We fit out offices, schools and flats, and need an overhead door closer that screws to the top of an indoor door leaf and links to the frame above.
Our fitters work alone on a ladder, on doors of both hands, and we expect to need 100,000 a year.

1. Power can be set on the door for EN 1154 sizes 2 to 4 (leaves up to 1,100 mm wide): 13 to 26 N m as the door shuts. Opening takes at most 62 N m at size 4.
2. The door can open 180 degrees.
3. Closing from 90 to 15 degrees can be set at least between 4 and 8 s. The door must then engage an ordinary latch.
4. A door set to 5 s at 20 °C takes at most 25 s at -15 °C and at least 3 s at 40 °C.
5. A door that is thrown open is slowed from 80 degrees at the latest. Forcing the door either way must not burst or break anything.
6. Life is 500,000 openings to 90 degrees.
7. One product serves left-hung and right-hung doors.
8. The body stays within 250 mm long, 75 mm high and 45 mm deep. With the door shut, nothing stands more than 50 mm above the body or 270 mm out from the leaf.
9. The filled body, without its link to the frame, weighs at most 1.5 kg.
10. The frame's face is flush with the leaf, but may be 3 degrees out of true. The link's length can be set over at least 30 mm on site.
11. Our kits hold 5 mm screws: countersunk for the leaf, round-head for the frame. Body screws and speed settings are out of sight in use.
12. It is stored at up to 55 °C.
13. The maker is a general door-hardware factory with casting, moulding, presswork, machining, forging, heading, grinding, welding, spring coiling, heat treatment, plating and painting. It buys profiles, bar, strip, wire, seals, bearings and standard fasteners from the usual suppliers.

# The design

**Getting 26 N m out of a small body**

1. *A folding arm links spindle and frame.* I put the spindle 180 mm from the hinge and the shoe's pin 230 mm. Over the last 4 degrees the spindle then turns 3.9 times as far as the door. The alternative is a single arm sliding in a frame rail. To reach the rail at 90 degrees it must be about 180 mm long or more, so its ratio is at most about 1 + 180/180 = 2. With the same springs that gives about 15 N m, well short of 26.

2. *The arms are 243 and 233 mm long.* At 180 degrees spindle and shoe are 411 mm apart, so two 200 mm arms would not reach. With the door shut the elbow stands 244 mm from the leaf.

3. *A rack piston in a 30 mm bore turns the spindle.* The pinion has 12 teeth of module 1.25, a pitch radius of 7.5 mm. From shut to 180 degrees it turns 208 degrees and moves the piston 27.2 mm. A 10 mm pitch radius would need 36.3 mm, and the extra 9 mm would use up all that the springs have left before they go solid.

4. *Two nested springs push the piston.* Wires of 4.8 and 3.1 mm give about 47 N/mm together. At full power and 180 degrees they are 73.9 mm long, and the outer one is solid at 64.8 mm. A single spring of the same outside diameter, rate and stress needs 5.4 mm wire and is solid at 85 mm, so it doesn't fit. The outer spring sees 8 × 1,655 × 24.4 / (π × 4.8³) = 930 MPa at that point, so both are chrome-silicon wire, peened and preset.

5. *A screw moves the spring plate 13 mm.* This takes the force with the door shut from 510 to 1,110 N. The mean over the last 4 degrees is about 50 N higher: 560 or 1,160 N × 0.0075 m × 3.9 × 0.86 efficiency = 14 or 29 N m, less about 1 N m of seal drag. The thread is left-handed, so clockwise is stronger.

**Steering the oil**

6. *The piston makes three rooms*: pressure room, slot round the pinion, and spring room. A check ball in each piston end lets oil out of the slot but not back. On closing, oil leaves the pressure room through the speed valve. On opening, it leaves the spring room by a free port until the piston's rear edge has covered it, after 15 mm of travel from shut, at 69 degrees. From there it must pass the backcheck valve.

7. *A groove in the bore gives the latching snap.* It is 0.25 mm deep and lets oil past the piston's head over the last 15 degrees. A third valve would make the snap separately adjustable, but adds a well, a seal and passages. I accept a snap that is set only through the forearm's length.

8. *Two relief valves set the worst load.* Forced shut, the pressure room is relieved from 90 bar: (6,360 - 510 N) × 0.0075 m = 44 N m on the spindle. Thrown open, the spring room is relieved from 50 bar: (3,530 + 2,380 N) × 0.0075 m = 44 N m. I rate the spindle at 45 N m. But at the ball's full 0.6 mm lift the relief spring adds 18 %, which gives 106 bar and 52 N m, so the peak must be measured and the parts checked at it. Throats of 2.5 and 3.4 mm let the same relief spring serve both.

**A pressure vessel that is also a trim piece**

9. *The housing is an extruded 6063-T6 profile*, 225 × 60 × 40 mm. Extrusion gives the cover's rails and the 3 mm oil gallery for nothing. A die casting needs draft along a deep bore, and machining can open its pores to the oil. The thinnest wall under pressure is 1.35 mm, between a plug's seat and the hollows in the fixing face: 9 MPa × 35 / (2 × 1.35) = 117 MPa, against a yield near 170. Left solid beside the bore, the housing would bring the filled body to 1.57 kg, 70 g too much. So two pockets, 9 mm wide and 25.8 mm deep, are milled into the deck beside the spring room, where the cover hides them. They cost another milling cut and take out 43 cm³, or 117 g. The wall they leave round the oil is thinnest at the spring plate, 2.25 mm: 5 MPa × 31.5 / (2 × 2.25) = 35 MPa. The backcheck valve's well keeps 3.6 mm and the cap's seat 5.5 mm.

10. *The cover is 0.76 mm aluminium sheet.* It slides under the rails, and a 0.7 mm bead bows it so that it stays by friction. It hides the four body screws and both valves.

11. *The spindle comes out on both sides*, so the body is turned round for the other hand. Each end is a tapered square with an M6 thread, and the arm's screw draws the socket tight. Counting only the 10.2 mm circle inside the flats, less the 6 mm hole, 45 N m gives about 245 MPa in case-hardened 16MnCr5. Screwed-in caps carry needle bearings, which keep the rack's side load off the seals. Their M22 threads let the 18.5 mm pinion through.

**An arm that doesn't rattle or bind**

12. *The main arm is forged C45, 22 × 6 mm.* At 45 N m with the door shut, the forearm carries 45 / (0.243 × sin 12°) = about 890 N. Near the boss, bending in the arm's plane gives 93 MPa, and since the elbow's bush bears 14.2 mm above the arm's middle, bending across it adds 890 × 14.2 / (22 × 6² / 6) = about 96 MPa.

13. *The elbow turns on an acetal bush* that also spaces the arms. Its end play is 0.4 mm. A forging's thickness can scatter by as much, so the eye is spot-faced.

14. *The forearm is a folded steel sleeve with an M8 rod screwed into it.* The rod moves 65 mm in and 18 mm out with its nut fully engaged. A knuckle with crossed pins joins it to the shoe and takes up a frame that is out of true.

**Making it**

- Housing: sawn, milled, drilled; cylinder fine-bored last to clear the ports' burrs; painted with bores masked.
- Plugs, caps, valve screws: turned, with thread reliefs and grooves for the seals.
- Pinion: turned, squares milled, hobbed, case-hardened, ground. Its 12 mm journals lie below the tooth roots.
- Piston: turned, slot milled, rack broached, teeth hardened, outside ground.
- Adjusting screw, spring plate, neck nut, rod, pins: cold-formed; outside threads rolled.
- Main arm: forged with 5 degrees of draft; socket milled and hardened, eye spot-faced and reamed.
- Cover, sleeve, knuckle, shoe: stamped. The sleeve is closed over its nut and welded.
- Elbow spacer: moulded.
- Springs: coiled from wire; the closing pair ground flat, peened and preset.
- Bought: ten O-rings, PTFE piston ring, HK1210 bearings, balls, spring pins, wire rings, washers, arm screw.

**Putting it together**

1. Fit relief balls, springs and their plugs; press in the passage balls except the filling and return ones.
2. Fit check balls, pins and ring to the piston; slide it in and close the pressure end.
3. Pass the pinion through the slot, its square set by a gauge; screw in both caps.
4. Insert the springs; screw in the other plug with its adjuster and plate.
5. Fit the valves and their retaining rings. Fill with oil, draw off 2.5 ml for expansion, and press in the last two balls.
6. Join rod, knuckle, shoe and sleeve, then rivet the elbow.
7. Screw the body to the door, slide in the cover, and fit arm and shoe.

**Check against the brief**

1. Power: about 13 to 28 N m, to be tested, since the efficiency is assumed. Opening: 1,110 × 0.0075 × 4.3 / 0.86 = 42 N m, met by calculation.
2. 180 degrees: met at the nominal forearm length, with 1.4 mm of stroke left.
3. Closing time: estimated 3 to 9.5 s, to be tested. Latching: to be tested.
4. Temperature: estimated 13 s and 3.6 s with a high-viscosity-index damper oil, to be tested.
5. Backcheck: met, 69 degrees. Forcing: limited by the reliefs, to be tested. The closer is no door stop; a wall or buffer must end the swing.
6. Life: to be tested. At size 4 the inner spring swings between about 580 and 1,010 MPa to 90 degrees, curvature included. This must still be compared with the peened wire's fatigue limit, and the springs redesigned if it lies outside. 180 degree openings at that power must be occasional.
7. Both hands: met. A fitter alone lifts the body and the link separately, the heavier an estimated 1.45 kg.
8. Size: met. The body is 225 × 68 × 40 mm over the spindle ends; the linkage stands 44 mm above it and 244 mm out, or 269 mm with the rod 16 mm further out.
9. Mass: not shown yet. I estimate 1.37 kg dry and 1.45 kg filled. The 47 g left cover the 30 g, 2 % of the body, that I allow for errors in my estimate, but perhaps not the extrusion's thickness tolerance as well. The first bodies must be weighed, and the pockets deepened if they are too heavy.
10. Frame: met, 3.5 degrees in the tighter direction. Length: met, 83 mm, of which 49 mm (forearms of 200 to 249 mm) also keep points 2 and 8. Below about 215 mm the calculated power at size 4 falls short of 26 N m, so the forearm should be set to 215 to 249 mm, which leaves 34 mm.
11. Concealment: met. Screws: the 5.5 mm holes fit, but the leaf's screws first pass 37.8 mm of housing; the buyer must be asked whether the kits hold such lengths. The power socket stays open, in the end face.
12. Storage: met by calculation. The air lasts 2.5 / (88 ml × 0.0007) = 41 K above filling at 20 °C. By 70 °C the housing would be under an estimated 30 bar.
13. Volume and shop: the processes are all repeating ones in this trade; capacity is still to be confirmed.

design.py (build123d, millimetres) builds the pieces and their assembly, and ends with product, the parts list, where each made piece names the folder of its shop programs. Its other words: bodies: what moves as one, the first standing still; joins: how the copies of a body hold; joints: a tree, each at 0 in the pose drawn; holds_by: the pair that keeps a setting, or hand, or load; flexible: thin and springy; stops: copies that meet at the end of a range; couples: gears, screws, belts and cables; springs: their two ends; order: each copy with the way it comes from, and how far; show: about six seconds of the product at work; stands: false if it is held, hung or bolted down; mounted: what a wall, door or bench holds; comes_out: pulls right out; yearly: how many are made in a year; spec: the ratings, loads, sizes and flows of such a product. Part 1 of 2:

FILE: design.py
"""Overhead hydraulic door closer with a folding arm, lying on its fixing face."""
from math import acos, atan2, cos, degrees, pi, radians, sin, sqrt, tan

from build123d import *


# Housing and cover
LENGTH, HEIGHT, DEPTH = 225, 60, 40
AXIS_Z, SPINDLE_X = 19, 72.5
RAIL, RAIL_WALL, LIP, DECK = 2.2, 1.2, 1, 37.8
BEAD_W, BEAD_H, BEAD_RAMP = 6, 0.7, 8  # bows the cover against the lips, and is ramped down at both ends
COVER_T, COVER_W, COVER_R = 0.76, 57.1, 0.5
HOLLOW_YS, HOLLOW_H = (7, 13), 1.5  # the fixing face stands on three ribs
BORE, BORE_X, LEAD_ANGLE = 30, 24.5, 30  # a cone leads the piston ring in behind the first ports
SPRING_ROOM, BORE_END = 30.2, 130  # beyond the piston's reach the bore is wider
ROW_Y = 22  # valves and fixing holes lie in this row, outside the gallery
GALLERY_Y, GALLERY_Z, GALLERY, PORT = 16, 5, 3, 3
FIXING_X, FIXING_D, FIXING_HEAD = 8, 5.5, 10.5  # for 5 mm countersunk screws
# Pockets in the deck save 117 g: (start, end, side), between bearing cap or backcheck valve and the fixing holes
POCKETS, POCKET_Y, POCKET_W, POCKET_FLOOR = ((90, 207, -1), (134, 207, 1)), 22.5, 9, 12
VALVE_XS, VALVE_PORT_Z = (23, 125), 12  # closing speed, backcheck
RETURN_X, FREE_X = 80, 107.5  # ports to the window and the spring room; backcheck starts as the piston covers the second
FILL_X, PORT_END_Y = 24, 5
STOPPER, STOPPER_DRILL, STOPPER_SEAT, STOPPER_IN = 4, 3.7, 3.94, 2.1  # balls that close the passages

# Latching: over the door's last 15 degrees a shallow groove in the bore lets oil past the piston's head, and the door speeds up
# from 10 to 25 degrees a second; a shorter forearm makes the snap later and softer. The groove lies opposite the speed valve's port,
# so that air leaves the pressure room whichever side is up
LATCH_X, LATCH_DEPTH, LATCH_D, LATCH_RUN_OUT = 39, 0.25, 9.525, 3.048

# O-rings and their grooves
CORD, GROOVE_W, GROOVE_H, SEAT_LEAD = 1.5, 2, 1.2, 0.4
GLAND_LEAD, GLAND_ANGLE = 1, 20  # cones lead the adjuster's seal into its plug and onto its stem (ISO 3601-2), edges rounded

# End plugs and bearing caps; the head takes the O-ring and seats in a counterbore, the thread takes locking compound
PLUG_SEAT, PLUG_THREAD, PLUG_PITCH = 35, 33, 1.5
PLUG_L, PLUG_HEAD, PLUG_LIP, PLUG_RELIEF, PLUG_TAPPED = 13, 4.5, 1.2, 2.5, 15.5
PLUG_KEY_R, PLUG_KEY_D, PLUG_KEY_DEPTH = 11.5, 4, 4  # for a pin spanner
CAP_SEAT, CAP_THREAD, CAP_PITCH, CAP_Y = 24, 22, 1, 28
CAP_L, CAP_HEAD, CAP_LIP, CAP_RELIEF, CAP_NOSE_D, CAP_NOSE = 14.4, 5.5, 2, 2, 20, 1.9
CAP_KEY_R, CAP_KEY_D, CAP_KEY_DEPTH, CAP_ANGLE = 9, 3, 1.5, -20
HEAD_PLAY, CAP_PLAY, EDGE = 0.1, 0.03, 0.3  # the caps' heads centre the bearings
BEARING_D, BEARING_L, BEARING_IN, BEARING_WALL, NEEDLE, NEEDLES = 16, 10, 0.2, 0.5, 1.5, 22  # HK1210
BEARING_SEAT = BEARING_D - 0.03  # R6, for a thin wall

# Pinion and piston
MODULE, TEETH, SHIFT, PRESSURE_ANGLE, BACKLASH, FACE_W = 1.25, 12, 0.4, 20, 0.1, 26.8
JOURNAL, SPINDLE_Y, SQUARE = 12, 34, 9.5
SQUARE_TAPER, SQUARE_ROOT_Y = 4, 28  # the arm screw draws the socket tight on the tapered square
RAMP_ANGLE, RAMP_R, END_CHAMFER = 25, 3.175, 0.5  # chamfer and ramps lead the seals onto the journals
END_THREAD, END_TAPPED, END_DRILLED = 6, 12, 15
PISTON_X, PISTON_L, PISTON_D = 61.5, 67, 29.96  # the bore backs the rack over its whole length
SLOT_L, SLOT_W, RACK_TEETH, RING_AT = 53, 19.2, 9, 3.5
RING_T, RING_W, RING_SCARF, RING_GAP = 1, 1.9, 60, 0.02  # a scarf-cut PTFE ring on an O-ring; it bridges the latching groove
REBATE_ENDS, REBATE_DROP, REBATE_FLOOR, REBATE_W = (-6, 18), 10, 4, 15.875  # keeps the return port open to the window
NOSE_D, NOSE_L, CHECK_BALL, CHECK_ROOM, CHECK_DEPTH, THROAT = 11.5, 10, 4, 5, 7, 2.5
KEEPER_D, KEEPER_L, KEEPER_AT = 2, 10, 2.2
PITCH_R, TIP_D = MODULE * TEETH / 2, MODULE * (TEETH + 2 + 2 * SHIFT)

# Nested springs, 47 N/mm together: 510 to 1,110 N with the door shut. At 3.9 : 1 over the door's last 4 degrees, 86 % efficient
# and less the seals' drag, that is 13 to 28 N m, EN 1154 sizes 2 to 4. At full power and 180 degrees they are 9 mm from solid.
OUTER_SPRING = {"wire": 4.8, "outer": 29.2, "active_coils": 11.5, "free_length": 125}
INNER_SPRING = {"wire": 3.1, "outer": 18.4, "active_coils": 18.5, "free_length": 125}
ADJUST, SETTING = 13, 6.5  # the plate's travel; it is set to size 3
PLATE_D, PLATE_T, PLATE_L = 31.2, 3.5, 10  # it stops on the screw's collar and on the step down to the bore
KEY_AT, KEY_D, KEYWAY_D = (9.8, -9.8), 6, 6.35  # a lug in a keyway keeps the plate from turning
SCREW_D, SCREW_PITCH, SCREW_L = 8, 1.25, 24  # left-handed, so that clockwise is stronger
COLLAR_D, COLLAR_T, COLLAR_SUNK, STEM_D, SOCKET, SOCKET_DEPTH = 16, 3, 2.5, 10, 5, 5
SNAP_WIRE, SNAP_Z, SNAP_SINK = 0.8, 1.2, 15  # DIN 7993 A10 keeps the stem in its plug

# Valve screws: a 1 : 20 needle in a reamed throat. The door closes from 90 to 15 degrees in 9.5 s at half a turn, 6 s at three
# quarters and 3 s at one and a half. The oil is a damper oil of very high viscosity index, 140, 50 and 31 mPa s at -15, 20 and 40 C,
# so that a door set to 5 s takes 13 to 3.6 s (EN 1154: 25 to 3)
VALVE_SEAT, VALVE_THREAD, VALVE_THROAT, VALVE_OPEN, VALVE_TURNS = 7, 6, 4, (0.75, 2), 3
VALVE_L, VALVE_HEAD, VALVE_LIP, VALVE_RELIEF, VALVE_THREAD_L, DRIVE_W, DRIVE_DEPTH = 27.5, 9.5, 6, 2, 5.5, 1.2, 1.5
VALVE_STEM, VALVE_ROOT, VALVE_TIP, VALVE_CONE = 4.6, 3.98, 3.78, 4  # a shoulder shuts the throat, so the needle can't wedge
VALVE_MOUTH, FLANGE_D, FLANGE_T = 10, 9.8, 2  # a DIN 7993 B10 ring stops the flange with the seal still in its seat
VALVE_MOUTH_Z, VALVE_STEP_Z, VALVE_TAPPED_Z, VALVE_FLOOR_Z, RETAINER_GROOVE = 30.8, 23, 14.5, 10, 0.9

# Relief valves to the gallery: 90 bar for a door that is forced shut, over three times what the springs make at 90 degrees,
# and 50 bar for one that is thrown open. The ball that backs each spring is pressed down onto a step
RELIEF_XS, RELIEF_THROATS, RELIEF_Y, RELIEF_ROOM, RELIEF_BALL, RELIEF_LIFT = (16.5, 140), (2.5, 3.4), 13.5, 4.4, 4, 0.6
RELIEF_PLUG, RELIEF_DRILL, RELIEF_SEAT, RELIEF_PLUG_IN, RELIEF_END_Y = 5, 4.7, 4.97, 2.6, 6.5
RELIEF_SPRING = {"wire": 0.8, "outer": 4.2, "active_coils": 8, "free_length": 13.6}

# Main arm and elbow
ARM_L, ARM_W, ARM_T, ARM_Y, ARM_ANGLE, ARM_EDGE, DRAFT = 243, 22, 6, 50, 53.2, 1, 5
BOSS_D, BOSS_TOP, BOSS_END_Y, BOSS_STOCK, BOSS_HOLE = 23, 7.5, 28.8, 1, 6.6
SOCKET_END_Y, SOCKET_R, SOCKET_ANGLE = 35, 1.6, 45  # a tapered square, milled with round corners
PIN_SEAT, PIN_HOLE, PIN_HEAD, PIN_HEAD_T = 8.05, 8, 11, 1.2
SPOT_D, SPOT_DEPTH = 11.5, 0.6  # the pin's head bears on a spot face, which brings the forged eye to its thickness
PIN_D, PIN_TAIL, PIN_SET_D, PIN_SET_T = 7.7, 6, 9, 1.6  # the journal passes the arm's hole freely
WASHER_T, ELBOW_PLAY = 1.6, 0.4  # the play covers paint and the scatter of eye, pin and spacer
SPACER_D, SPACER_T, SPACER_WALL = 21.6, 7.5, 1.8
PIVOT, PIVOT_LAND, HUB_D = 7.9, 6, 12.4  # the spacer's hub is the elbow's bush
SPIGOT, SPIGOT_R, SPIGOT_PLAY = 10.6, 4, 0.05  # keys the bush into the sleeve

# Forearm, measured from the elbow
FOREARM_L, FOREARM_Y, FOREARM_ANGLE = 233, 64, -59.6
SLEEVE_W, SLEEVE_T, SEAM, OVAL_END, NECK_START, SLEEVE_L = 23, 1.21, 0.4, 100, 131, 145
NUT_D, NUT_L, NECK_LIP = 9.6, 14, 1.2  # the neck is closed over a round nut and welded to it
ROD_D, ROD_PITCH, ROD_START = 8, 1.25, 112
EYE_D, EYE_T, EYE_REACH, EYE_TAPER = 11, 5, 10.3, 4
KNUCKLE_T, KNUCKLE_GAP, KNUCKLE_TIP, KNUCKLE_L = 1.9, 5.4, 10.5, 13
CROSS_RIVET, CROSS_HEAD, SHOE_RIVET, SHOE_HEAD, RIVET_PLAY = 4, (7, 1.4), 5, (8, 1.8), 0.2
RIVET_STEP, TAIL_PLAY, SET_D, SET_T = 1, 0.1, 1.6, 0.4  # orbitally riveted against a shoulder, so the fork stays open
MOUTH_X, MOUTH_R = 7, 11.3  # the underside is cut back round the spacer
SLEEVE_H = NUT_D + 2 * SLEEVE_T

# Shoe, measured from its pin
SHOE_T, SHOE_W, SHOE_R, SHOE_TILT = 1.9, 16.5, 1, -7
SHOE_ENDS, SHOE_BASE, SHOE_TOE, SHOE_PEAK, SHOE_PEAK_R = (-37, 20), -9, 4.5, (1.5, 8.5), 9
SHOE_HOLE, SHOE_HOLE_IN = 5.5, 6.5  # for 5 mm round-head screws
WAVE_GAP = 0.8  # a wave washer takes the rattle out of this pivot
KNUCKLE_W = SHOE_W - 2 * SHOE_T - WAVE_GAP
HINGE_TO_SPINDLE, HINGE_TO_SHOE = 180, 230  # as fitted to a door

BASE = (Align.CENTER, Align.CENTER, Align.MIN)
POINT = 1 / tan(radians(59))  # length of a drill's point per mm of radius


def turned(contour):
    """A solid of revolution about z, from (diameter, z) corners."""
    with BuildPart() as part:
        with BuildSketch(Plane.XZ):
            Polygon((0, contour[0][1]), *[(d / 2, z) for d, z in contour if d], (0, contour[-1][1]), align=None)
        revolve(axis=Axis.Z)
    return part.part


def tube(inner, outer, start, end):
    with BuildPart() as part:
        with BuildSketch(Plane.XY.offset(start)):
            Circle(outer / 2)
            Circle(inner / 2, mode=Mode.SUBTRACT)
        extrude(amount=end - start)
    return part.part


def drilled(hole):
    """The room of a drilled hole, with its point and its thread."""
    d, depth = hole.get("ream", hole["d"]), hole["depth"]
    mouth = [(d, 0)]
    if "tap" in hole:
        mouth = [(hole["tap"], 0), (hole["tap"], hole["tap_depth"]), (d, hole["tap_depth"])]
    if "countersink" in hole:
        mouth[:1] = [(hole["countersink"], 0), (mouth[0][0], (hole["countersink"] - mouth[0][0]) / 2)]
    bottom = dict.fromkeys([(d, depth), (hole["d"], depth), (0, depth + POINT * hole["d"] / 2)])
    return Plane(hole["at"], z_dir=hole["along"]) * turned([*mouth, *bottom])


def spanner_holes(radius, d, depth):
    return [{"at": (x, 0, 0), "along": (0, 0, 1), "d": d, "depth": depth} for x in (-radius, radius)]


def head_contour(seat, head, play=HEAD_PLAY):
    d = seat - play
    return [(d - 2 * EDGE, 0), (d, EDGE), (d, head - EDGE), (d - 2 * EDGE, head)]


def seated(ball, room, throat):
    """How far a ball's centre lies before the end of a drilled room when it shuts the throat."""
    return sqrt(ball ** 2 - throat ** 2) / 2 - POINT * (room - throat) / 2


def port(x, z, end_y, side=1):
    """Where a cross passage starts in a side face, its direction and its depth."""
    return (x, side * HEIGHT / 2, z), (0, -side, 0), HEIGHT / 2 - end_y


UP, DOWN = (0, 0, 1), (0, 0, -1)
PORTS = [port(x, z, end_y) for x in VALVE_XS for z, end_y in ((VALVE_PORT_Z, BORE / 2 - PORT), (GALLERY_Z, GALLERY_Y))]
PORTS += [port(x, GALLERY_Z, PORT_END_Y, side) for x, side in ((FREE_X, 1), (FILL_X, -1), (RETURN_X, 1))]
STOPPERS = [((0, GALLERY_Y, GALLERY_Z), (1, 0, 0)), ((LENGTH, GALLERY_Y, GALLERY_Z), (-1, 0, 0))] + [p[:2] for p in PORTS]
HOUSING_HOLES = [
    *[{"at": (x, y, DECK), "along": DOWN, "d": FIXING_D, "depth": DECK + 1, "countersink": FIXING_HEAD}
      for x in (FIXING_X, LENGTH - FIXING_X) for y in (-ROW_Y, ROW_Y)],
    *[{"at": at, "along": along, "d": STOPPER_DRILL, "depth": STOPPER_IN + 2, "ream": STOPPER_SEAT} for at, along in STOPPERS],
    *[{"at": at, "along": along, "d": PORT, "depth": depth} for at, along, depth in PORTS],
    *[{"at": (x, HEIGHT / 2, GALLERY_Z), "along": (0, -1, 0), **size} for x, throat in zip(RELIEF_XS, RELIEF_THROATS) for size in (
        {"d": RELIEF_DRILL, "depth": RELIEF_PLUG_IN + seated(RELIEF_PLUG, RELIEF_DRILL, RELIEF_ROOM), "ream": RELIEF_SEAT},
        {"d": RELIEF_ROOM, "depth": HEIGHT / 2 - RELIEF_Y + seated(RELIEF_BALL, RELIEF_ROOM, throat)},
        {"d": throat, "depth": HEIGHT / 2 - RELIEF_END_Y})],
]
VALVE_WELL = [{"d": VALVE_SEAT - 0.2, "depth": DECK - VALVE_STEP_Z, "ream": VALVE_SEAT},
              {"d": VALVE_THREAD - 1, "depth": DECK - VALVE_FLOOR_Z, "tap": VALVE_THREAD, "tap_depth": DECK - VALVE_TAPPED_Z},
              {"d": VALVE_THROAT - 0.2, "depth": DECK - GALLERY_Z, "ream": VALVE_THROAT}]
THROAT_Z = VALVE_FLOOR_Z - POINT * (VALVE_THREAD - 1 - VALVE_THROAT) / 2
VALVE_SHUT = THROAT_Z + VALVE_L - VALVE_CONE - (VALVE_THROAT - VALVE_ROOT) / 2  # the flange's top, with the shoulder seated
RETAINER_Z = VALVE_SHUT + VALVE_TURNS + SNAP_WIRE / sqrt(2) - EDGE - (VALVE_MOUTH - FLANGE_D) / 2  # it meets the flange's chamfer
PLUG_CORE, STEM_L = PLUG_THREAD - PLUG_PITCH, PLUG_L - COLLAR_SUNK
COLLAR_Z = STEM_L + COLLAR_T
PLATE_ROOM = COLLAR_Z + ADJUST + PLATE_T
LEAD = 1 / tan(radians(LEAD_ANGLE))  # length of a lead-in per mm of radius
CAP_FLOOR = HEIGHT / 2 - CAP_Y + CAP_HEAD


def housing_section():
    edge, lip = HEIGHT / 2, DEPTH - LIP
    near, far = HOLLOW_YS
    half = [(near - HOLLOW_H, 0), (near, HOLLOW_H), (far - HOLLOW_H, HOLLOW_H), (far, 0), (edge, 0), (edge, DEPTH),
            (edge - RAIL, DEPTH), (edge - RAIL, lip), (edge - RAIL_WALL, lip),
            (edge - RAIL_WALL, DECK), (BEAD_W / 2 + 1, DECK), (BEAD_W / 2, DECK + BEAD_H)]
    return half + [(-y, z) for y, z in reversed(half)]


def seat_contour(d, floor, thread, tapped):
    return [(d + 2 * SEAT_LEAD, 0), (d, LEAD * SEAT_LEAD), (d, floor), (thread, floor), (thread, tapped)]


def latching_groove():
    with BuildPart() as groove:
        with BuildSketch(Plane.XY.offset(BORE_X)):
            with Locations((LATCH_D / 2 - BORE / 2 - LATCH_DEPTH, 0)):
                Circle(LATCH_D / 2)
        extrude(amount=LATCH_X + LATCH_RUN_OUT - BORE_X)
        fillet(groove.edges().sort_by(Axis.Z)[-1], LATCH_RUN_OUT)
    return groove.part


def valve_well():
    """The room of a valve screw, from the deck down along z."""
    mouth, groove = DECK - VALVE_MOUTH_Z, DECK - RETAINER_Z - RETAINER_GROOVE / 2
    with BuildPart() as well:
        add(turned([(VALVE_MOUTH, 0), (VALVE_MOUTH, mouth), (VALVE_SEAT + 2 * SEAT_LEAD, mouth), (VALVE_SEAT, mouth + LEAD * SEAT_LEAD)]))
        add(tube(VALVE_SEAT, VALVE_MOUTH + SNAP_WIRE, groove, groove + RETAINER_GROOVE))
        add([drilled({"at": (0, 0, 0), "along": UP, **step}) for step in VALVE_WELL])
    return well.part


def make_housing():
    plug_seat = seat_contour(PLUG_SEAT, PLUG_HEAD, PLUG_THREAD, PLUG_TAPPED) + [(PLUG_CORE, PLUG_TAPPED)]
    cap_seat = turned(seat_contour(CAP_SEAT, CAP_FLOOR, CAP_THREAD, HEIGHT / 2))
    pressure_room = turned(plug_seat + [(PLUG_CORE, BORE_X), (BORE, BORE_X + LEAD * (PLUG_CORE - BORE) / 2)])
    spring_room = turned(plug_seat + [(PLUG_CORE, PLATE_ROOM), (SPRING_ROOM, PLATE_ROOM), (SPRING_ROOM, LENGTH - BORE_END)])
    keyway = Pos(KEY_AT) * turned([(KEYWAY_D, 0), (KEYWAY_D, PLATE_ROOM)])
    with BuildPart() as housing:
        with BuildSketch(Plane.YZ):
            Polygon(*housing_section(), align=None)
            with Locations((0, AXIS_Z)):
                Circle(BORE / 2, mode=Mode.SUBTRACT)
            with Locations((GALLERY_Y, GALLERY_Z)):
                Circle(GALLERY / 2, mode=Mode.SUBTRACT)
        extrude(amount=LENGTH)
        with BuildSketch(Plane.XZ):  # the bead's ramps
            Polygon((0, DECK), (BEAD_RAMP, DECK + BEAD_H), (0, DECK + BEAD_H), align=None)
            mirror(about=Plane.YZ.offset(LENGTH / 2))
        extrude(amount=BEAD_W, both=True, mode=Mode.SUBTRACT)
        with BuildSketch(Plane.XY.offset(POCKET_FLOOR)):
            for start, end, side in POCKETS:
                with Locations(((start + end) / 2, side * POCKET_Y)):
                    SlotOverall(end - start, POCKET_W)
        extrude(amount=DEPTH, mode=Mode.SUBTRACT)
        add([ENDS[0] * pressure_room, ENDS[0] * latching_groove(), ENDS[1] * spring_room, ENDS[1] * keyway], mode=Mode.SUBTRACT)
        add([side * cap_seat for side in SIDES], mode=Mode.SUBTRACT)
        add([Pos(x, ROW_Y, DECK) * Rot(X=180) * valve_well() for x in VALVE_XS], mode=Mode.SUBTRACT)
        add([drilled(hole) for hole in HOUSING_HOLES], mode=Mode.SUBTRACT)
    return housing.part


def make_cover():
    with BuildPart() as cover:
        with BuildSketch():
            RectangleRounded(LENGTH, COVER_W, COVER_R)
        extrude(amount=COVER_T)
    return cover.part


PLUG_CONTOUR = head_contour(PLUG_SEAT, PLUG_HEAD) + [
    (PLUG_THREAD, PLUG_HEAD), (PLUG_THREAD, PLUG_L - 1), (PLUG_THREAD - 2, PLUG_L)]
PLUG_GROOVES = [(PLUG_SEAT - 2 * GROOVE_H, PLUG_LIP, GROOVE_W), (PLUG_THREAD - 1.5 * PLUG_PITCH, PLUG_HEAD, PLUG_RELIEF)]
PLUG_HOLES = spanner_holes(PLUG_KEY_R, PLUG_KEY_D, PLUG_KEY_DEPTH)
GLAND = 2 * CORD - 0.5  # an O-ring's room is so much wider than its shaft
STEM_HOLE = {"at": (0, 0, 0), "along": (0, 0, 1), "d": STEM_D + 0.1, "depth": PLUG_L, "countersink": SNAP_SINK}
GLAND_Z, GLAND_FLARE = STEM_L - GLAND_LEAD - GROOVE_W, 2 * GLAND_LEAD * tan(radians(GLAND_ANGLE))
PLUG_BORE = [(STEM_HOLE["d"], GLAND_Z), (STEM_D + GLAND, GLAND_Z), (STEM_D + GLAND, GLAND_Z + GROOVE_W),
             (STEM_D + GLAND + GLAND_FLARE, STEM_L), (COLLAR_D + 0.5, STEM_L), (COLLAR_D + 0.5, PLUG_L)]


def grooves(sizes):
    return [tube(d, d + 10, z, z + width) for d, z, width in sizes]


def make_end_plug():
    with BuildPart() as plug:
        add(turned(PLUG_CONTOUR))
        add(grooves(PLUG_GROOVES) + [drilled(hole) for hole in PLUG_HOLES], mode=Mode.SUBTRACT)
    return plug.part


def make_adjuster_plug():
    with BuildPart() as plug:
        add(make_end_plug())
        add([drilled(STEM_HOLE), turned(PLUG_BORE)], mode=Mode.SUBTRACT)
    return plug.part


CAP_CONTOUR = head_contour(CAP_SEAT, CAP_HEAD, CAP_PLAY) + [
    (CAP_THREAD, CAP_HEAD), (CAP_THREAD, CAP_L - CAP_NOSE - 1), (CAP_NOSE_D, CAP_L - CAP_NOSE), (CAP_NOSE_D, CAP_L)]

CAP_GROOVES = [(CAP_SEAT - 2 * GROOVE_H, CAP_LIP, GROOVE_W), (CAP_THREAD - 1.5 * CAP_PITCH, CAP_HEAD, CAP_RELIEF)]
CAP_HOLES = spanner_holes(CAP_KEY_R, CAP_KEY_D, CAP_KEY_DEPTH)
BEARING_Z = CAP_L - BEARING_IN - BEARING_L
CAP_BORE = [(JOURNAL + 0.2, 0), (JOURNAL + 0.2, BEARING_Z - GROOVE_W), (JOURNAL + GLAND, BEARING_Z - GROOVE_W),
            (JOURNAL + GLAND, BEARING_Z), (BEARING_SEAT, BEARING_Z), (BEARING_SEAT, CAP_L - EDGE), (BEARING_D + EDGE, CAP_L)]


def make_bearing_cap():
    with BuildPart() as cap:
        add(turned(CAP_CONTOUR))
        add([turned(CAP_BORE), *grooves(CAP_GROOVES), *[drilled(hole) for hole in CAP_HOLES]], mode=Mode.SUBTRACT)
    return cap.part

PINION_HOLES = [{"at": (0, 0, side * SPINDLE_Y), "along": (0, 0, -side), "d": END_THREAD - 1, "depth": END_DRILLED,
                 "tap": END_THREAD, "tap_depth": END_TAPPED, "countersink": END_THREAD + 1.5} for side in (1, -1)]


def half_square(y):
    return SQUARE / 2 + (SPINDLE_Y - y) * tan(radians(SQUARE_TAPER))


RAMP_END_Y = SQUARE_ROOT_Y - (JOURNAL / 2 + END_CHAMFER - half_square(SQUARE_ROOT_Y)) / tan(radians(RAMP_ANGLE))
SQUARE_FLAT = [(half_square(y), y) for y in (SPINDLE_Y + 1, SQUARE_ROOT_Y)] + [(JOURNAL / 2 + END_CHAMFER, RAMP_END_Y)]
SPINDLE_HALF = [(JOURNAL, SPINDLE_Y - LEAD * END_CHAMFER), (JOURNAL - 2 * END_CHAMFER, SPINDLE_Y)]


def tooth_flank():
    """Points of the involute from base circle to tip, for a tooth that points along x."""
    alpha = radians(PRESSURE_ANGLE)
    base, root = PITCH_R * cos(alpha), TIP_D / 2 - 2.25 * MODULE
    half = (pi / 2 + 2 * SHIFT * tan(alpha)) / TEETH + tan(alpha) - alpha
    radii = [base + (TIP_D / 2 - base) * (i / 5) ** 2 for i in range(6)]
    flank = [(r, half - tan(acos(base / r)) + acos(base / r)) for r in radii]
    return root, [(r * cos(a), r * sin(a)) for r, a in flank]


def make_pinion():
    root, flank = tooth_flank()
    with BuildPart() as pinion:
        with BuildSketch() as tooth:
            with BuildLine():
                Spline(flank)
                Polyline((root - 1, 0), (root - 1, flank[0][1]), flank[0])
                Line(flank[-1], (flank[-1][0], 0))
                mirror(about=Plane.XZ)
            make_face()
        with BuildSketch():
            Circle(root)
            with PolarLocations(0, TEETH):
                add(tooth.sketch)
        extrude(amount=FACE_W / 2, both=True)
        add(turned([(d, -z) for d, z in reversed(SPINDLE_HALF)] + SPINDLE_HALF))
        with BuildSketch(Plane.XZ, Plane.YZ) as flats:
            Polygon(*SQUARE_FLAT, (JOURNAL, SPINDLE_Y + 1), align=None)
            fillet(flats.vertices().sort_by(Axis.Y)[1], RAMP_R)
            mirror(about=Plane.YZ)
            mirror(about=Plane.XZ)
        extrude(amount=JOURNAL, both=True, mode=Mode.SUBTRACT)
        add([drilled(hole) for hole in PINION_HOLES], mode=Mode.SUBTRACT)
    return pinion.part


PISTON_END = PISTON_L / 2 + NOSE_L
RING_GROOVE = (BORE - 2 * RING_T - GLAND, RING_AT - PISTON_L / 2, GROOVE_W)
PISTON_HALF = [(PISTON_D, PISTON_L / 2 - EDGE), (PISTON_D - 2 * EDGE, PISTON_L / 2), (NOSE_D, PISTON_L / 2),
               (NOSE_D, PISTON_END - 0.5), (NOSE_D - 1, PISTON_END)]
PISTON_HOLES = [
    *[{"at": (0, 0, end * PISTON_END), "along": (0, 0, -end), "d": d, "depth": depth}
      for end in (1, -1) for d, depth in ((CHECK_ROOM, CHECK_DEPTH), (THROAT, PISTON_END - SLOT_L / 2 + 1))],
    *[{"at": (NOSE_D / 2, 0, end * (PISTON_END - KEEPER_AT)), "along": (-1, 0, 0), "d": KEEPER_D, "depth": NOSE_D + 1} for end in (1, -1)],
]
BALL_Z = PISTON_END - CHECK_DEPTH + seated(CHECK_BALL, CHECK_ROOM, THROAT)
RACK_LINE = PITCH_R + SHIFT * MODULE
SQUARE_ANGLE = ARM_ANGLE - SOCKET_ANGLE


def slot_section():
    """The piston's window, x along the piston, with the rack hanging from its upper wall."""
    pitch, slope = pi * MODULE, tan(radians(PRESSURE_ANGLE))
    meshing_gap = SPINDLE_X - PISTON_X - PITCH_R * radians(SQUARE_ANGLE)
    half, rise = pitch / 4 - BACKLASH / 2, 2 * MODULE
    tip, foot = half - MODULE * slope, half + rise * slope
    with BuildSketch() as slot:
        SlotOverall(SLOT_L, SLOT_W)
        with Locations([(meshing_gap + (1.5 - i) * pitch, RACK_LINE) for i in range(RACK_TEETH)]):
            Polygon((-tip, -MODULE), (tip, -MODULE), (foot, rise), (-foot, rise), align=None, mode=Mode.SUBTRACT)
        fillet([v for v in slot.vertices() if v.Y > RACK_LINE and abs(v.X) != (SLOT_L - SLOT_W) / 2], 0.5)
    return slot.sketch


def make_piston():
    with BuildPart() as piston:
        add(turned([(d, -z) for d, z in reversed(PISTON_HALF)] + PISTON_HALF))
        with BuildSketch(Plane.ZX):
            add(slot_section())
        extrude(amount=BORE, both=True, mode=Mode.SUBTRACT)
        with BuildSketch(Plane.ZX.offset(-REBATE_FLOOR)):
            with Locations((sum(REBATE_ENDS) / 2, -REBATE_DROP)):
                SlotCenterToCenter(REBATE_ENDS[1] - REBATE_ENDS[0], REBATE_W)
        extrude(amount=-BORE, mode=Mode.SUBTRACT)
        add(grooves([RING_GROOVE]) + [drilled(hole) for hole in PISTON_HOLES], mode=Mode.SUBTRACT)
    return piston.part


PLATE_Z = COLLAR_Z + SETTING
SPRING_X = PISTON_X + PISTON_L / 2
SPRING_L = LENGTH - PLATE_Z - PLATE_T - SPRING_X
RELIEF_COIL = RELIEF_SPRING["outer"] - 2 * RELIEF_SPRING["wire"]  # its bore sits on a ball at each end
RELIEF_FOOT = HEIGHT / 2 - RELIEF_PLUG_IN - sqrt(RELIEF_PLUG ** 2 - RELIEF_COIL ** 2) / 2
RELIEF_L = RELIEF_FOOT - RELIEF_Y - sqrt(RELIEF_BALL ** 2 - RELIEF_COIL ** 2) / 2
SCREW_BLANK = round(SCREW_D - 0.65 * SCREW_PITCH, 1)
SCREW_END = COLLAR_Z + SCREW_L
SCREW_HEAD = [(STEM_D - GLAND_FLARE, 0), (STEM_D, GLAND_LEAD), (STEM_D, STEM_L), (COLLAR_D, STEM_L), (COLLAR_D, COLLAR_Z)]
SNAP_ROOT, SNAP_END, SNAP_RAMP = STEM_D - SNAP_WIRE, SNAP_Z + SNAP_WIRE, SNAP_WIRE / 2 / tan(radians(GLAND_ANGLE))
# The snap ring bears on its groove's outer wall; the inner wall is a ramp, since it passes through the seal
SNAP_GROOVE = [(STEM_D, SNAP_Z), (SNAP_ROOT, SNAP_Z), (SNAP_ROOT, SNAP_END), (STEM_D, SNAP_END + SNAP_RAMP)]
PLATE_HUB = [(NOSE_D, PLATE_T), (NOSE_D, PLATE_L - 0.5), (NOSE_D - 1, PLATE_L)]
PLATE_HOLE = {"at": (0, 0, 0), "along": UP, "d": 6.8, "depth": PLATE_L + 5, "tap": SCREW_D, "tap_depth": PLATE_L + 3,
              "countersink": SCREW_D + 1.5}


def make_spring(size, length):
    return tube(size["outer"] - 2 * size["wire"], size["outer"], 0, length)


def make_adjusting_screw():
    run_out = COLLAR_Z + SCREW_PITCH
    with BuildPart() as screw:
        add(turned(SCREW_HEAD + [(SCREW_BLANK, COLLAR_Z), (SCREW_BLANK, run_out), (SCREW_D, run_out), (SCREW_D, SCREW_END)]))
        with BuildSketch(Plane.XZ):
            Polygon(*[(d / 2, z) for d, z in SNAP_GROOVE], align=None)
        revolve(axis=Axis.Z, mode=Mode.SUBTRACT)
        with BuildSketch():
            RegularPolygon(SOCKET / 2, 6, major_radius=False)
        extrude(amount=SOCKET_DEPTH, mode=Mode.SUBTRACT)
    return screw.part


def plate_section():
    with BuildSketch() as rim:
        Circle(PLATE_D / 2)
        with Locations(KEY_AT):
            Circle(KEY_D / 2)
    return rim.sketch


def make_spring_plate():
    with BuildPart() as plate:
        extrude(plate_section(), PLATE_T)
        add(turned(PLATE_HUB))
        add(drilled(PLATE_HOLE), mode=Mode.SUBTRACT)
    return plate.part


VALVE_THREAD_END = VALVE_HEAD + VALVE_RELIEF + VALVE_THREAD_L
VALVE_CONTOUR = [
    (FLANGE_D - 2 * EDGE, 0), (FLANGE_D, EDGE), (FLANGE_D, FLANGE_T), (VALVE_SEAT - HEAD_PLAY, FLANGE_T),
    *head_contour(VALVE_SEAT, VALVE_HEAD)[2:], (VALVE_THREAD, VALVE_HEAD),
    (VALVE_THREAD, VALVE_THREAD_END - (VALVE_THREAD - VALVE_STEM) / 2), (VALVE_STEM, VALVE_THREAD_END),
    (VALVE_STEM, VALVE_L - VALVE_CONE - (VALVE_STEM - VALVE_ROOT) / 2), (VALVE_ROOT, VALVE_L - VALVE_CONE), (VALVE_TIP, VALVE_L)]
VALVE_GROOVES = [(VALVE_SEAT - 2 * GROOVE_H, VALVE_LIP, GROOVE_W), (VALVE_STEM, VALVE_HEAD, VALVE_RELIEF)]


def make_valve_screw():
    with BuildPart() as valve:
        add(turned(VALVE_CONTOUR))
        add(grooves(VALVE_GROOVES), mode=Mode.SUBTRACT)
        Box(VALVE_MOUTH, DRIVE_W, DRIVE_DEPTH, align=BASE, mode=Mode.SUBTRACT)
    return valve.part


BOSS_L = ARM_Y - BOSS_END_Y


def arm_forging():
    slope, parting, boss_l = tan(radians(DRAFT)), ARM_T / 2, BOSS_L + BOSS_STOCK
    with BuildPart() as arm:
        with BuildSketch(Plane.XY.offset(parting)):
            with Locations((ARM_L / 2, 0)):
                SlotCenterToCenter(ARM_L, ARM_W)
        extrude(amount=parting, both=True, taper=DRAFT)
        faces = arm.faces().sort_by(Axis.Z)
        fillet(faces[0].edges() + faces[-1].edges(), ARM_EDGE)
        with BuildSketch(Plane.XZ) as boss:
            Polygon((0, -boss_l), (BOSS_D / 2 - slope * (boss_l + parting), -boss_l), (BOSS_D / 2, parting),
                    (BOSS_D / 2 - slope * (BOSS_TOP - parting), BOSS_TOP), (0, BOSS_TOP), align=None)
            fillet(boss.vertices().sort_by(Axis.X)[2:4], ARM_EDGE)
        revolve(axis=Axis.Z)
    return arm.part


ARM_HOLE = {"at": (ARM_L, 0, SPOT_DEPTH), "along": UP, "d": PIN_HOLE - 0.2, "depth": ARM_T + 3, "ream": PIN_HOLE,
            "countersink": PIN_HOLE + 0.4}


def make_main_arm():
    with BuildPart() as arm:
        add(arm_forging())
        split(bisect_by=Plane.XY.offset(-BOSS_L))
        for y in (BOSS_END_Y, SOCKET_END_Y):
            with BuildSketch(Plane.XY.offset(y - ARM_Y)):
                RectangleRounded(2 * half_square(y), 2 * half_square(y), SOCKET_R, rotation=SOCKET_ANGLE)
        loft(mode=Mode.SUBTRACT)
        Hole(BOSS_HOLE / 2)
        with Locations((ARM_L, 0, 0)):
            Cylinder(SPOT_D / 2, SPOT_DEPTH, align=BASE, mode=Mode.SUBTRACT)
        add(drilled(ARM_HOLE), mode=Mode.SUBTRACT)
    return arm.part


HUB_L = FOREARM_Y + NUT_D / 2 - 0.1 - ARM_Y - ARM_T  # up to the sleeve's wall
SPACER_L = HUB_L + SLEEVE_T + 0.3  # the spigot stands proud of the wall, so the washer runs on it
PIN_SHOULDER = ARM_T + SPACER_L + ELBOW_PLAY
PIN_KNURL = ARM_T - 0.3
PIN_CONTOUR = [(PIN_HEAD - 1.5, -PIN_HEAD_T), (PIN_HEAD, -PIN_HEAD_T / 2), (PIN_HEAD, SPOT_DEPTH), (PIN_SEAT, SPOT_DEPTH),
               (PIN_SEAT, PIN_KNURL), (PIN_D, ARM_T), (PIN_D, PIN_SHOULDER), (PIN_TAIL, PIN_SHOULDER)]


def make_elbow_pin():
    with BuildPart() as pin:
        add(turned(PIN_CONTOUR + [(PIN_TAIL, PIN_SHOULDER + WASHER_T)]))
        with Locations((0, 0, PIN_SHOULDER + WASHER_T)):  # riveted over its washer
            Cylinder(PIN_SET_D / 2, PIN_SET_T, align=BASE)
    return pin.part


def make_elbow_spacer():
    bore, hub, rim, wall, draft = PIVOT / 2, HUB_D / 2, SPACER_D / 2, SPACER_WALL, 0.15
    with BuildPart() as spacer:
        with BuildSketch(Plane.XZ) as section:
            Polygon((bore + draft, 0), (rim, 0), (rim - draft, SPACER_T), (rim - wall + draft, SPACER_T), (rim - wall, wall),
                    (hub + draft, wall), (hub, HUB_L), (bore, HUB_L), (bore, SPACER_L - PIVOT_LAND), align=None)
            fillet(section.vertices().group_by(Axis.Y)[1], wall / 2)
        revolve(axis=Axis.Z)
        with BuildSketch(Plane.XY.offset(HUB_L)):
            RectangleRounded(SPIGOT, SPIGOT, SPIGOT_R)
            Circle(bore, mode=Mode.SUBTRACT)
        extrude(amount=SPACER_L - HUB_L)
    return spacer.part


FLAT = (SLEEVE_W - SLEEVE_H) / 2  # half the flat of the oval
NUT_X = SLEEVE_L - NECK_LIP - NUT_L


def sleeve_sections():
    """(x, half flat) along the blend from oval to neck."""
    return [(OVAL_END + (NECK_START - OVAL_END) * i / 6, 0.02 + (FLAT - 0.02) * (1 + cos(pi * i / 6)) / 2) for i in range(7)]


def sleeve_solid(height, end):
    with BuildPart() as solid:
        for x, flat in sleeve_sections():
            with BuildSketch(Plane.YZ.offset(x)):
                SlotCenterToCenter(2 * flat, height)
        loft()
        faces = solid.faces().sort_by(Axis.X)
        extrude(faces[0], OVAL_END)
        extrude(faces[-1], end - NECK_START)
        with BuildSketch(Plane.YZ):
            SlotCenterToCenter(2 * FLAT, height)
            split(bisect_by=Plane.YZ)
        revolve(axis=Axis.Z, revolution_arc=180)
    return solid.part


def make_sleeve():
    with BuildPart() as sleeve:
        add(sleeve_solid(SLEEVE_H, SLEEVE_L))
        add(sleeve_solid(NUT_D, SLEEVE_L - NECK_LIP), mode=Mode.SUBTRACT)
        with BuildSketch():  # open under the eye and along the seam
            Circle(MOUTH_R)
            Rectangle(3 * SLEEVE_L, SEAM)
            with Locations((MOUTH_X - SLEEVE_W, 0)):
                Rectangle(2 * SLEEVE_W, 2 * SLEEVE_W)
        extrude(amount=-SLEEVE_H, mode=Mode.SUBTRACT)
        with BuildSketch():
            RectangleRounded(SPIGOT + SPIGOT_PLAY, SPIGOT + SPIGOT_PLAY, SPIGOT_R)
        extrude(amount=SLEEVE_H, mode=Mode.SUBTRACT)
        with BuildSketch(Plane.YZ.offset(SLEEVE_L)):  # the lip that keeps the nut in
            Circle(ROD_D / 2 + 0.15)
        extrude(amount=-NECK_LIP, mode=Mode.SUBTRACT)
    return sleeve.part


def make_neck_nut():
    return tube(ROD_D, NUT_D, 0, NUT_L)


ROD_L = FOREARM_L - KNUCKLE_L - ROD_START  # from the tip to the eye's hole
ROD_BLANK = round(ROD_D - 0.65 * ROD_PITCH, 1)
EYE_START = ROD_L - EYE_D / 2 - EYE_TAPER
EYE_CONTOUR = [(ROD_BLANK, EYE_START), (EYE_D, EYE_START + EYE_TAPER), (EYE_D, ROD_L + EYE_REACH - 3), (EYE_D - 6, ROD_L + EYE_REACH)]
ROD_THREAD_L = EYE_START - ROD_PITCH


def make_rod():
    with BuildPart() as rod:
        add(turned([(ROD_D, 0), (ROD_D, ROD_THREAD_L), (ROD_BLANK, ROD_THREAD_L)] + EYE_CONTOUR))
        with BuildSketch(Plane.XY.offset(EYE_START)):
            Rectangle(2 * EYE_D, 2 * EYE_D)
            Rectangle(EYE_T, 2 * EYE_D, mode=Mode.SUBTRACT)
        extrude(amount=ROD_L, mode=Mode.SUBTRACT)
        with Locations(Plane((0, 0, ROD_L), z_dir=(1, 0, 0))):
            Hole((CROSS_RIVET + RIVET_PLAY) / 2)
    return rod.part


def rivet_holes(d):
    """In the cheek under a rivet's head, and in the one on its shoulder."""
    return d + RIVET_PLAY, d - RIVET_STEP + TAIL_PLAY


def knuckle_cheek(hole):
    """One cheek, x from the shoe pin toward the cross rivet."""
    with BuildSketch() as cheek:
        Polygon((0, -KNUCKLE_W / 2), (KNUCKLE_L, -KNUCKLE_TIP / 2), (KNUCKLE_L, KNUCKLE_TIP / 2), (0, KNUCKLE_W / 2), align=None)
        with Locations((KNUCKLE_L, 0)):
            Circle(KNUCKLE_TIP / 2)
            Circle(hole / 2, mode=Mode.SUBTRACT)
    return cheek.sketch


def make_knuckle():
    with BuildPart() as knuckle:
        add(tube(KNUCKLE_GAP, KNUCKLE_GAP + 2 * KNUCKLE_T, -KNUCKLE_W / 2, KNUCKLE_W / 2))
        split(bisect_by=Plane.YZ, keep=Keep.BOTTOM)
        for offset, hole in zip((-KNUCKLE_GAP / 2 - KNUCKLE_T, KNUCKLE_GAP / 2), rivet_holes(CROSS_RIVET)):
            with BuildSketch(Plane.XZ.offset(offset)):
                add(knuckle_cheek(hole))
        extrude(amount=KNUCKLE_T)
    return knuckle.part


SHOE_HOLES = (SHOE_ENDS[0] + SHOE_HOLE_IN, SHOE_ENDS[1] - SHOE_HOLE_IN)


def make_shoe():
    left, right = SHOE_ENDS
    toe = SHOE_BASE + SHOE_TOE
    with BuildPart() as shoe:
        with BuildSketch(Plane.XZ) as cheek:
            Polygon((left, SHOE_BASE), (right, SHOE_BASE), (right, toe), SHOE_PEAK, (left, toe), align=None)
            fillet(cheek.vertices().sort_by(Axis.Y)[-1], SHOE_PEAK_R)
        extrude(amount=SHOE_W / 2, both=True)
        for way, hole in zip((1, -1), rivet_holes(SHOE_RIVET)):
            with BuildSketch(Plane.XZ):
                Circle(hole / 2)
            extrude(amount=way * SHOE_W, mode=Mode.SUBTRACT)
        fillet(shoe.edges().filter_by(Axis.X).group_by(Axis.Z)[0], SHOE_R + SHOE_T)
        with BuildSketch(Plane.YZ):
            with Locations((0, SHOE_BASE + SHOE_T + SHOE_W)):
                RectangleRounded(SHOE_W - 2 * SHOE_T, 2 * SHOE_W, SHOE_R)
        extrude(amount=right - left, both=True, mode=Mode.SUBTRACT)
        with Locations([(x, 0, 0) for x in SHOE_HOLES]):
            Hole(SHOE_HOLE / 2)
    return shoe.part


def rivet_shank(d, grip, cheek):
    return [(d, 0), (d, grip - cheek), (d - RIVET_STEP, grip - cheek), (d - RIVET_STEP, grip)]

def shoulder_rivet(d, head, grip, cheek):
    tail, (across, high) = d - RIVET_STEP, head
    with BuildPart() as rivet:
        with BuildSketch(Plane.XZ):
            with BuildLine():
                TangentArc((0, -high), (across / 2, -EDGE), tangent=(1, 0))
                Polyline((across / 2, -EDGE), (across / 2, 0), (0, 0), (0, -high))
            make_face()
        revolve(axis=Axis.Z)
        add(turned(rivet_shank(d, grip, cheek)))
        with Locations((0, 0, grip)):  # riveted over
            Cylinder(SET_D * tail / 2, SET_T * tail, align=BASE)
    return rivet.part


CROSS_GRIP = KNUCKLE_GAP + 2 * KNUCKLE_T


def make_cross_rivet():
    return shoulder_rivet(CROSS_RIVET, CROSS_HEAD, CROSS_GRIP, KNUCKLE_T)


def make_shoe_rivet():
    return shoulder_rivet(SHOE_RIVET, SHOE_HEAD, SHOE_W, SHOE_T)


# Bought parts
def make_o_ring(bore):
    return Torus((bore + CORD) / 2, CORD / 2)


def make_piston_ring():
    with BuildPart() as ring:
        add(tube(BORE - 2 * RING_T, BORE, -RING_W / 2, RING_W / 2))
        with Locations(Pos(X=BORE / 2) * Rot(X=RING_SCARF)):
            Box(4 * RING_T, RING_GAP, 4 * RING_W, mode=Mode.SUBTRACT)
    return ring.part


def make_bearing_cup():
    with BuildPart() as cup:
        Cylinder(BEARING_D / 2, BEARING_L)
        fillet(cup.edges().filter_by(GeomType.CIRCLE), 0.8 * BEARING_WALL)
        Cylinder(BEARING_D / 2 - BEARING_WALL, BEARING_L - 2 * BEARING_WALL, mode=Mode.SUBTRACT)
        Cylinder(JOURNAL / 2 + 0.2 * NEEDLE, BEARING_L, mode=Mode.SUBTRACT)
    return Pos(Z=BEARING_L / 2) * cup.part


def make_bearing_needles():
    middle, room = (JOURNAL + NEEDLE) / 2, BEARING_L - 2 * BEARING_WALL
    with BuildPart() as needles:
        Cylinder(middle + 0.25 * NEEDLE, room - 0.2)  # the cage
        Cylinder(middle - 0.2 * NEEDLE, room, mode=Mode.SUBTRACT)
        with PolarLocations(middle, NEEDLES):
            Cylinder(NEEDLE / 2 - 0.01, room - 0.4 * NEEDLE - 0.6)
    return Pos(Z=BEARING_L / 2) * needles.part

def make_snap_ring(d):
    return Torus(d / 2, SNAP_WIRE / 2, major_angle=337, rotation=(0, 0, 11.5))


def make_keeper_pin():
    with BuildPart() as pin:
        add(tube(KEEPER_D - 0.8, KEEPER_D, -KEEPER_L / 2, KEEPER_L / 2))
        with Locations((0, KEEPER_D / 2, 0)):
            Box(0.24, KEEPER_D, KEEPER_L, mode=Mode.SUBTRACT)
    return pin.part


def make_arm_screw():
    with BuildPart() as screw:
        add(turned([(END_THREAD, -35), (END_THREAD, 0)]))
        with BuildSketch():
            RegularPolygon(5, 6, major_radius=False)
        extrude(amount=4)
    return screw.part


def heading(angle):
    return Vector(cos(radians(angle)), 0, sin(radians(angle)))


def station(point, y, angle):
    """A place on the linkage: x along the link, z along its pins."""
    return Plane((point.X, y, point.Z), heading(angle), (0, 1, 0)).location


SPINDLE = Vector(SPINDLE_X, 0, AXIS_Z)
ELBOW = SPINDLE + heading(ARM_ANGLE) * ARM_L
SHOE_PIN = ELBOW + heading(FOREARM_ANGLE) * FOREARM_L + (0, FOREARM_Y, 0)
ENDS = [Plane((x, 0, AXIS_Z), (0, 1, 0), (inward, 0, 0)).location for x, inward in ((0, 1), (LENGTH, -1))]
SIDES = [Plane(SPINDLE + (0, side * HEIGHT / 2, 0), heading(CAP_ANGLE), (0, -side, 0)).location for side in (-1, 1)]

if __name__ == "__main__":
    caps = [side * Pos(Z=HEIGHT / 2 - CAP_Y) for side in SIDES]
    valves = [Pos(x, ROW_Y, VALVE_SHUT + turns) * Rot(X=180) for x, turns in zip(VALVE_XS, VALVE_OPEN)]
    piston = Plane((PISTON_X, 0, AXIS_Z), (0, 0, 1), (1, 0, 0)).location
    ring = piston * Pos(Z=RING_GROOVE[1] + GROOVE_W / 2)
    springs = Plane((SPRING_X, 0, AXIS_Z), z_dir=(1, 0, 0)).location
    arm_top = station(SPINDLE, ARM_Y + BOSS_TOP, ARM_ANGLE)
    elbow = station(ELBOW, ARM_Y, ARM_ANGLE)
    forearm = station(ELBOW, FOREARM_Y, FOREARM_ANGLE)
    along_forearm = forearm * Plane.YZ.location
    knuckle = station(SHOE_PIN, FOREARM_Y, FOREARM_ANGLE + 180)
    assembly = Compound(children=[
        Location() * make_housing(),  # Housing-1
        Pos(LENGTH / 2, 0, DEPTH - LIP - COVER_T) * make_cover(),  # Cover-1
        *[Pos(Vector(at) + Vector(along) * STOPPER_IN) * Sphere(STOPPER / 2) for at, along in STOPPERS],  # Ball plug
        *[Pos(x, RELIEF_Y, GALLERY_Z) * Sphere(RELIEF_BALL / 2) for x in RELIEF_XS],  # Relief ball
        *[Pos(x, RELIEF_FOOT, GALLERY_Z) * Rot(X=90) * make_spring(RELIEF_SPRING, RELIEF_L) for x in RELIEF_XS],  # Relief spring
        *[Pos(x, HEIGHT / 2 - RELIEF_PLUG_IN, GALLERY_Z) * Sphere(RELIEF_PLUG / 2) for x in RELIEF_XS],  # Relief plug
        ENDS[0] * make_end_plug(),  # End plug-1
        ENDS[1] * make_adjuster_plug(),  # Adjuster plug-1
        *[end * Pos(Z=PLUG_LIP + GROOVE_W / 2) * make_o_ring(PLUG_SEAT - GLAND) for end in ENDS],  # Plug seal
        *[cap * make_bearing_cap() for cap in caps],  # Bearing cap
        *[cap * Pos(Z=CAP_LIP + GROOVE_W / 2) * make_o_ring(CAP_SEAT - GLAND) for cap in caps],  # Cap seal
        *[cap * Pos(Z=BEARING_Z - GROOVE_W / 2) * make_o_ring(JOURNAL) for cap in caps],  # Spindle seal
        *[cap * Pos(Z=BEARING_Z) * make_bearing_cup() for cap in caps],  # Bearing cup
        *[cap * Pos(Z=BEARING_Z) * make_bearing_needles() for cap in caps],  # Bearing needles
        station(SPINDLE, 0, SQUARE_ANGLE) * make_pinion(),  # Pinion-1
        piston * make_piston(),  # Piston-1
        ring * make_o_ring(RING_GROOVE[0]),  # Ring energiser-1
        ring * make_piston_ring(),  # Piston ring-1
        *[piston * Pos(Z=end * BALL_Z) * Sphere(CHECK_BALL / 2) for end in (-1, 1)],  # Check ball
        *[piston * Pos(Z=end * (PISTON_END - KEEPER_AT)) * Rot(Y=90) * make_keeper_pin() for end in (-1, 1)],  # Keeper pin
        springs * make_spring(OUTER_SPRING, SPRING_L),  # Outer spring-1
        springs * make_spring(INNER_SPRING, SPRING_L),  # Inner spring-1
        ENDS[1] * make_adjusting_screw(),  # Adjusting screw-1
        ENDS[1] * Pos(Z=GLAND_Z + GROOVE_W / 2) * make_o_ring(STEM_D),  # Adjuster seal-1
        ENDS[1] * Pos(Z=PLATE_Z) * make_spring_plate(),  # Spring plate-1
        ENDS[1] * Pos(Z=SNAP_Z + SNAP_WIRE / 2) * make_snap_ring(STEM_D),  # Snap ring-1
        *[valve * make_valve_screw() for valve in valves],  # Valve screw
        *[valve * Pos(Z=VALVE_LIP + GROOVE_W / 2) * make_o_ring(VALVE_SEAT - GLAND) for valve in valves],  # Valve seal
        *[Pos(x, ROW_Y, RETAINER_Z) * make_snap_ring(VALVE_MOUTH) for x in VALVE_XS],  # Valve retainer
        station(SPINDLE, ARM_Y, ARM_ANGLE) * make_main_arm(),  # Main arm-1
        arm_top * tube(6.4, 18, 0, WASHER_T),  # Arm washer-1
        arm_top * Pos(Z=WASHER_T) * tube(6.1, 11.8, 0, WASHER_T),  # Lock washer-1
        arm_top * Pos(Z=2 * WASHER_T) * make_arm_screw(),  # Arm screw-1
        elbow * make_elbow_pin(),  # Elbow pin-1
        station(ELBOW, ARM_Y + ARM_T, FOREARM_ANGLE) * make_elbow_spacer(),  # Elbow spacer-1
        elbow * Pos(Z=PIN_SHOULDER) * tube(6.4, 18, 0, WASHER_T),  # Elbow washer-1
        forearm * make_sleeve(),  # Sleeve-1
        along_forearm * Pos(Z=NUT_X) * make_neck_nut(),  # Neck nut-1
        along_forearm * Pos(Z=ROD_START) * make_rod(),  # Rod-1
        knuckle * make_knuckle(),  # Knuckle-1
        knuckle * Pos(KNUCKLE_L, CROSS_GRIP / 2) * Rot(X=90) * make_cross_rivet(),  # Cross rivet-1
        knuckle * Pos(Z=KNUCKLE_W / 2) * tube(5.3, 10, 0, 0.5),  # Wave washer-1
        Pos(SHOE_PIN) * Pos(Y=WAVE_GAP / 2) * Rot(Y=-SHOE_TILT) * make_shoe(),  # Shoe-1
        knuckle * Pos(Z=(WAVE_GAP - SHOE_W) / 2) * make_shoe_rivet(),  # Shoe rivet-1
    ])


def made(name, material, finish, *threads, **more):
    planned = [{"male": male, "d": d, "pitch": pitch, "from": start, "to": end} for male, d, pitch, start, end in threads]
    return {name: {"folder": name.lower().replace(" ", "_"), "material": material, "finish": finish, **more,
                   **({"threads": planned} if planned else {})}}


def o_ring(bore):
    return {"bought": f"ORING {bore:g}x{CORD}", "material": "rubber NBR", "finish": "black rubber"}


def inside(place, start, end):
    return tuple((place * Pos(Z=start)).position), tuple((place * Pos(Z=end)).position)


def fitted(group, steps, way, travel):
    """A group that is built aside and then put in."""
    return [{"group": group, "steps": steps}, put("@" + group, way, travel)]


def put(copy, way=None, travel=40):
    return {"put": [copy], **({"from": tuple(way), "travel": travel} if way is not None else {})}


def door_at(angle, seconds):
    """The door stands open by this angle, seen from the door, so the shoe swings round its hinge."""
    spindle = Vector(HINGE_TO_SPINDLE, AXIS_Z).rotate(Axis.Z, angle)
    span = Vector(HINGE_TO_SHOE, -SHOE_BASE) - spindle
    arm = atan2(span.Y, span.X) + acos((ARM_L ** 2 + span.length ** 2 - FOREARM_L ** 2) / (2 * ARM_L * span.length))
    forearm = span - Vector(cos(arm), sin(arm)) * ARM_L
    swivel = degrees(atan2(forearm.Y, forearm.X)) + SHOE_TILT - FOREARM_ANGLE
    turn = degrees(arm) - ARM_ANGLE
    return {"move": {"swivel": swivel, "elbow": turn + SHOE_TILT - swivel, "spindle": angle - turn}, "seconds": seconds, "steady": True}


SILVER, WHITE = "#b4b4b2 paint", "#f2f2f2 paint"
X, Y, Z = Vector(1, 0, 0), Vector(0, 1, 0), Vector(0, 0, 1)
FORWARD, ACROSS = heading(FOREARM_ANGLE), heading(FOREARM_ANGLE + 90)
PLUG_MALE = (True, PLUG_THREAD, PLUG_PITCH, *inside(Pos(), PLUG_HEAD + PLUG_RELIEF, PLUG_L))
VALVE_MALE = (True, VALVE_THREAD, 1, *inside(Pos(), VALVE_HEAD + VALVE_RELIEF, VALVE_THREAD_END))
NEEDLE_BEARING = {"bought": "drawn cup needle bearing HK1210, 12 x 16 x 10", "finish": "bright steel", "grams": 2.3}
WIRE_RING = {"material": "spring steel", "finish": "blackened steel", "flexible": True}
LARGE_WASHER = {"bought": "large washer ISO7093 M6, 18 x 1.6", "material": "steel"}
TURNS = 360 / SCREW_PITCH  # degrees of the adjusting screw per mm of the plate
TRAVEL = (PLUG_L + PISTON_END - PISTON_X, SPINDLE_X - CAP_NOSE_D / 2 + SLOT_L / 2 - PISTON_X)  # of the piston, stop to stop
ROD_IN = NUT_X + NUT_L - ROD_START
VALVES = list(zip((1, 2), ("speed valve", "backcheck valve"), VALVE_XS, VALVE_OPEN))
RELIEFS = list(zip((1, 2), ("closing relief", "opening relief"), RELIEF_XS))
BALL_LIFT = PISTON_END - KEEPER_AT - KEEPER_D / 2 - CHECK_BALL / 2 - BALL_Z

product = {
    "name": "Overhead door closer",
    "yearly": 100000,
    "stands": False,
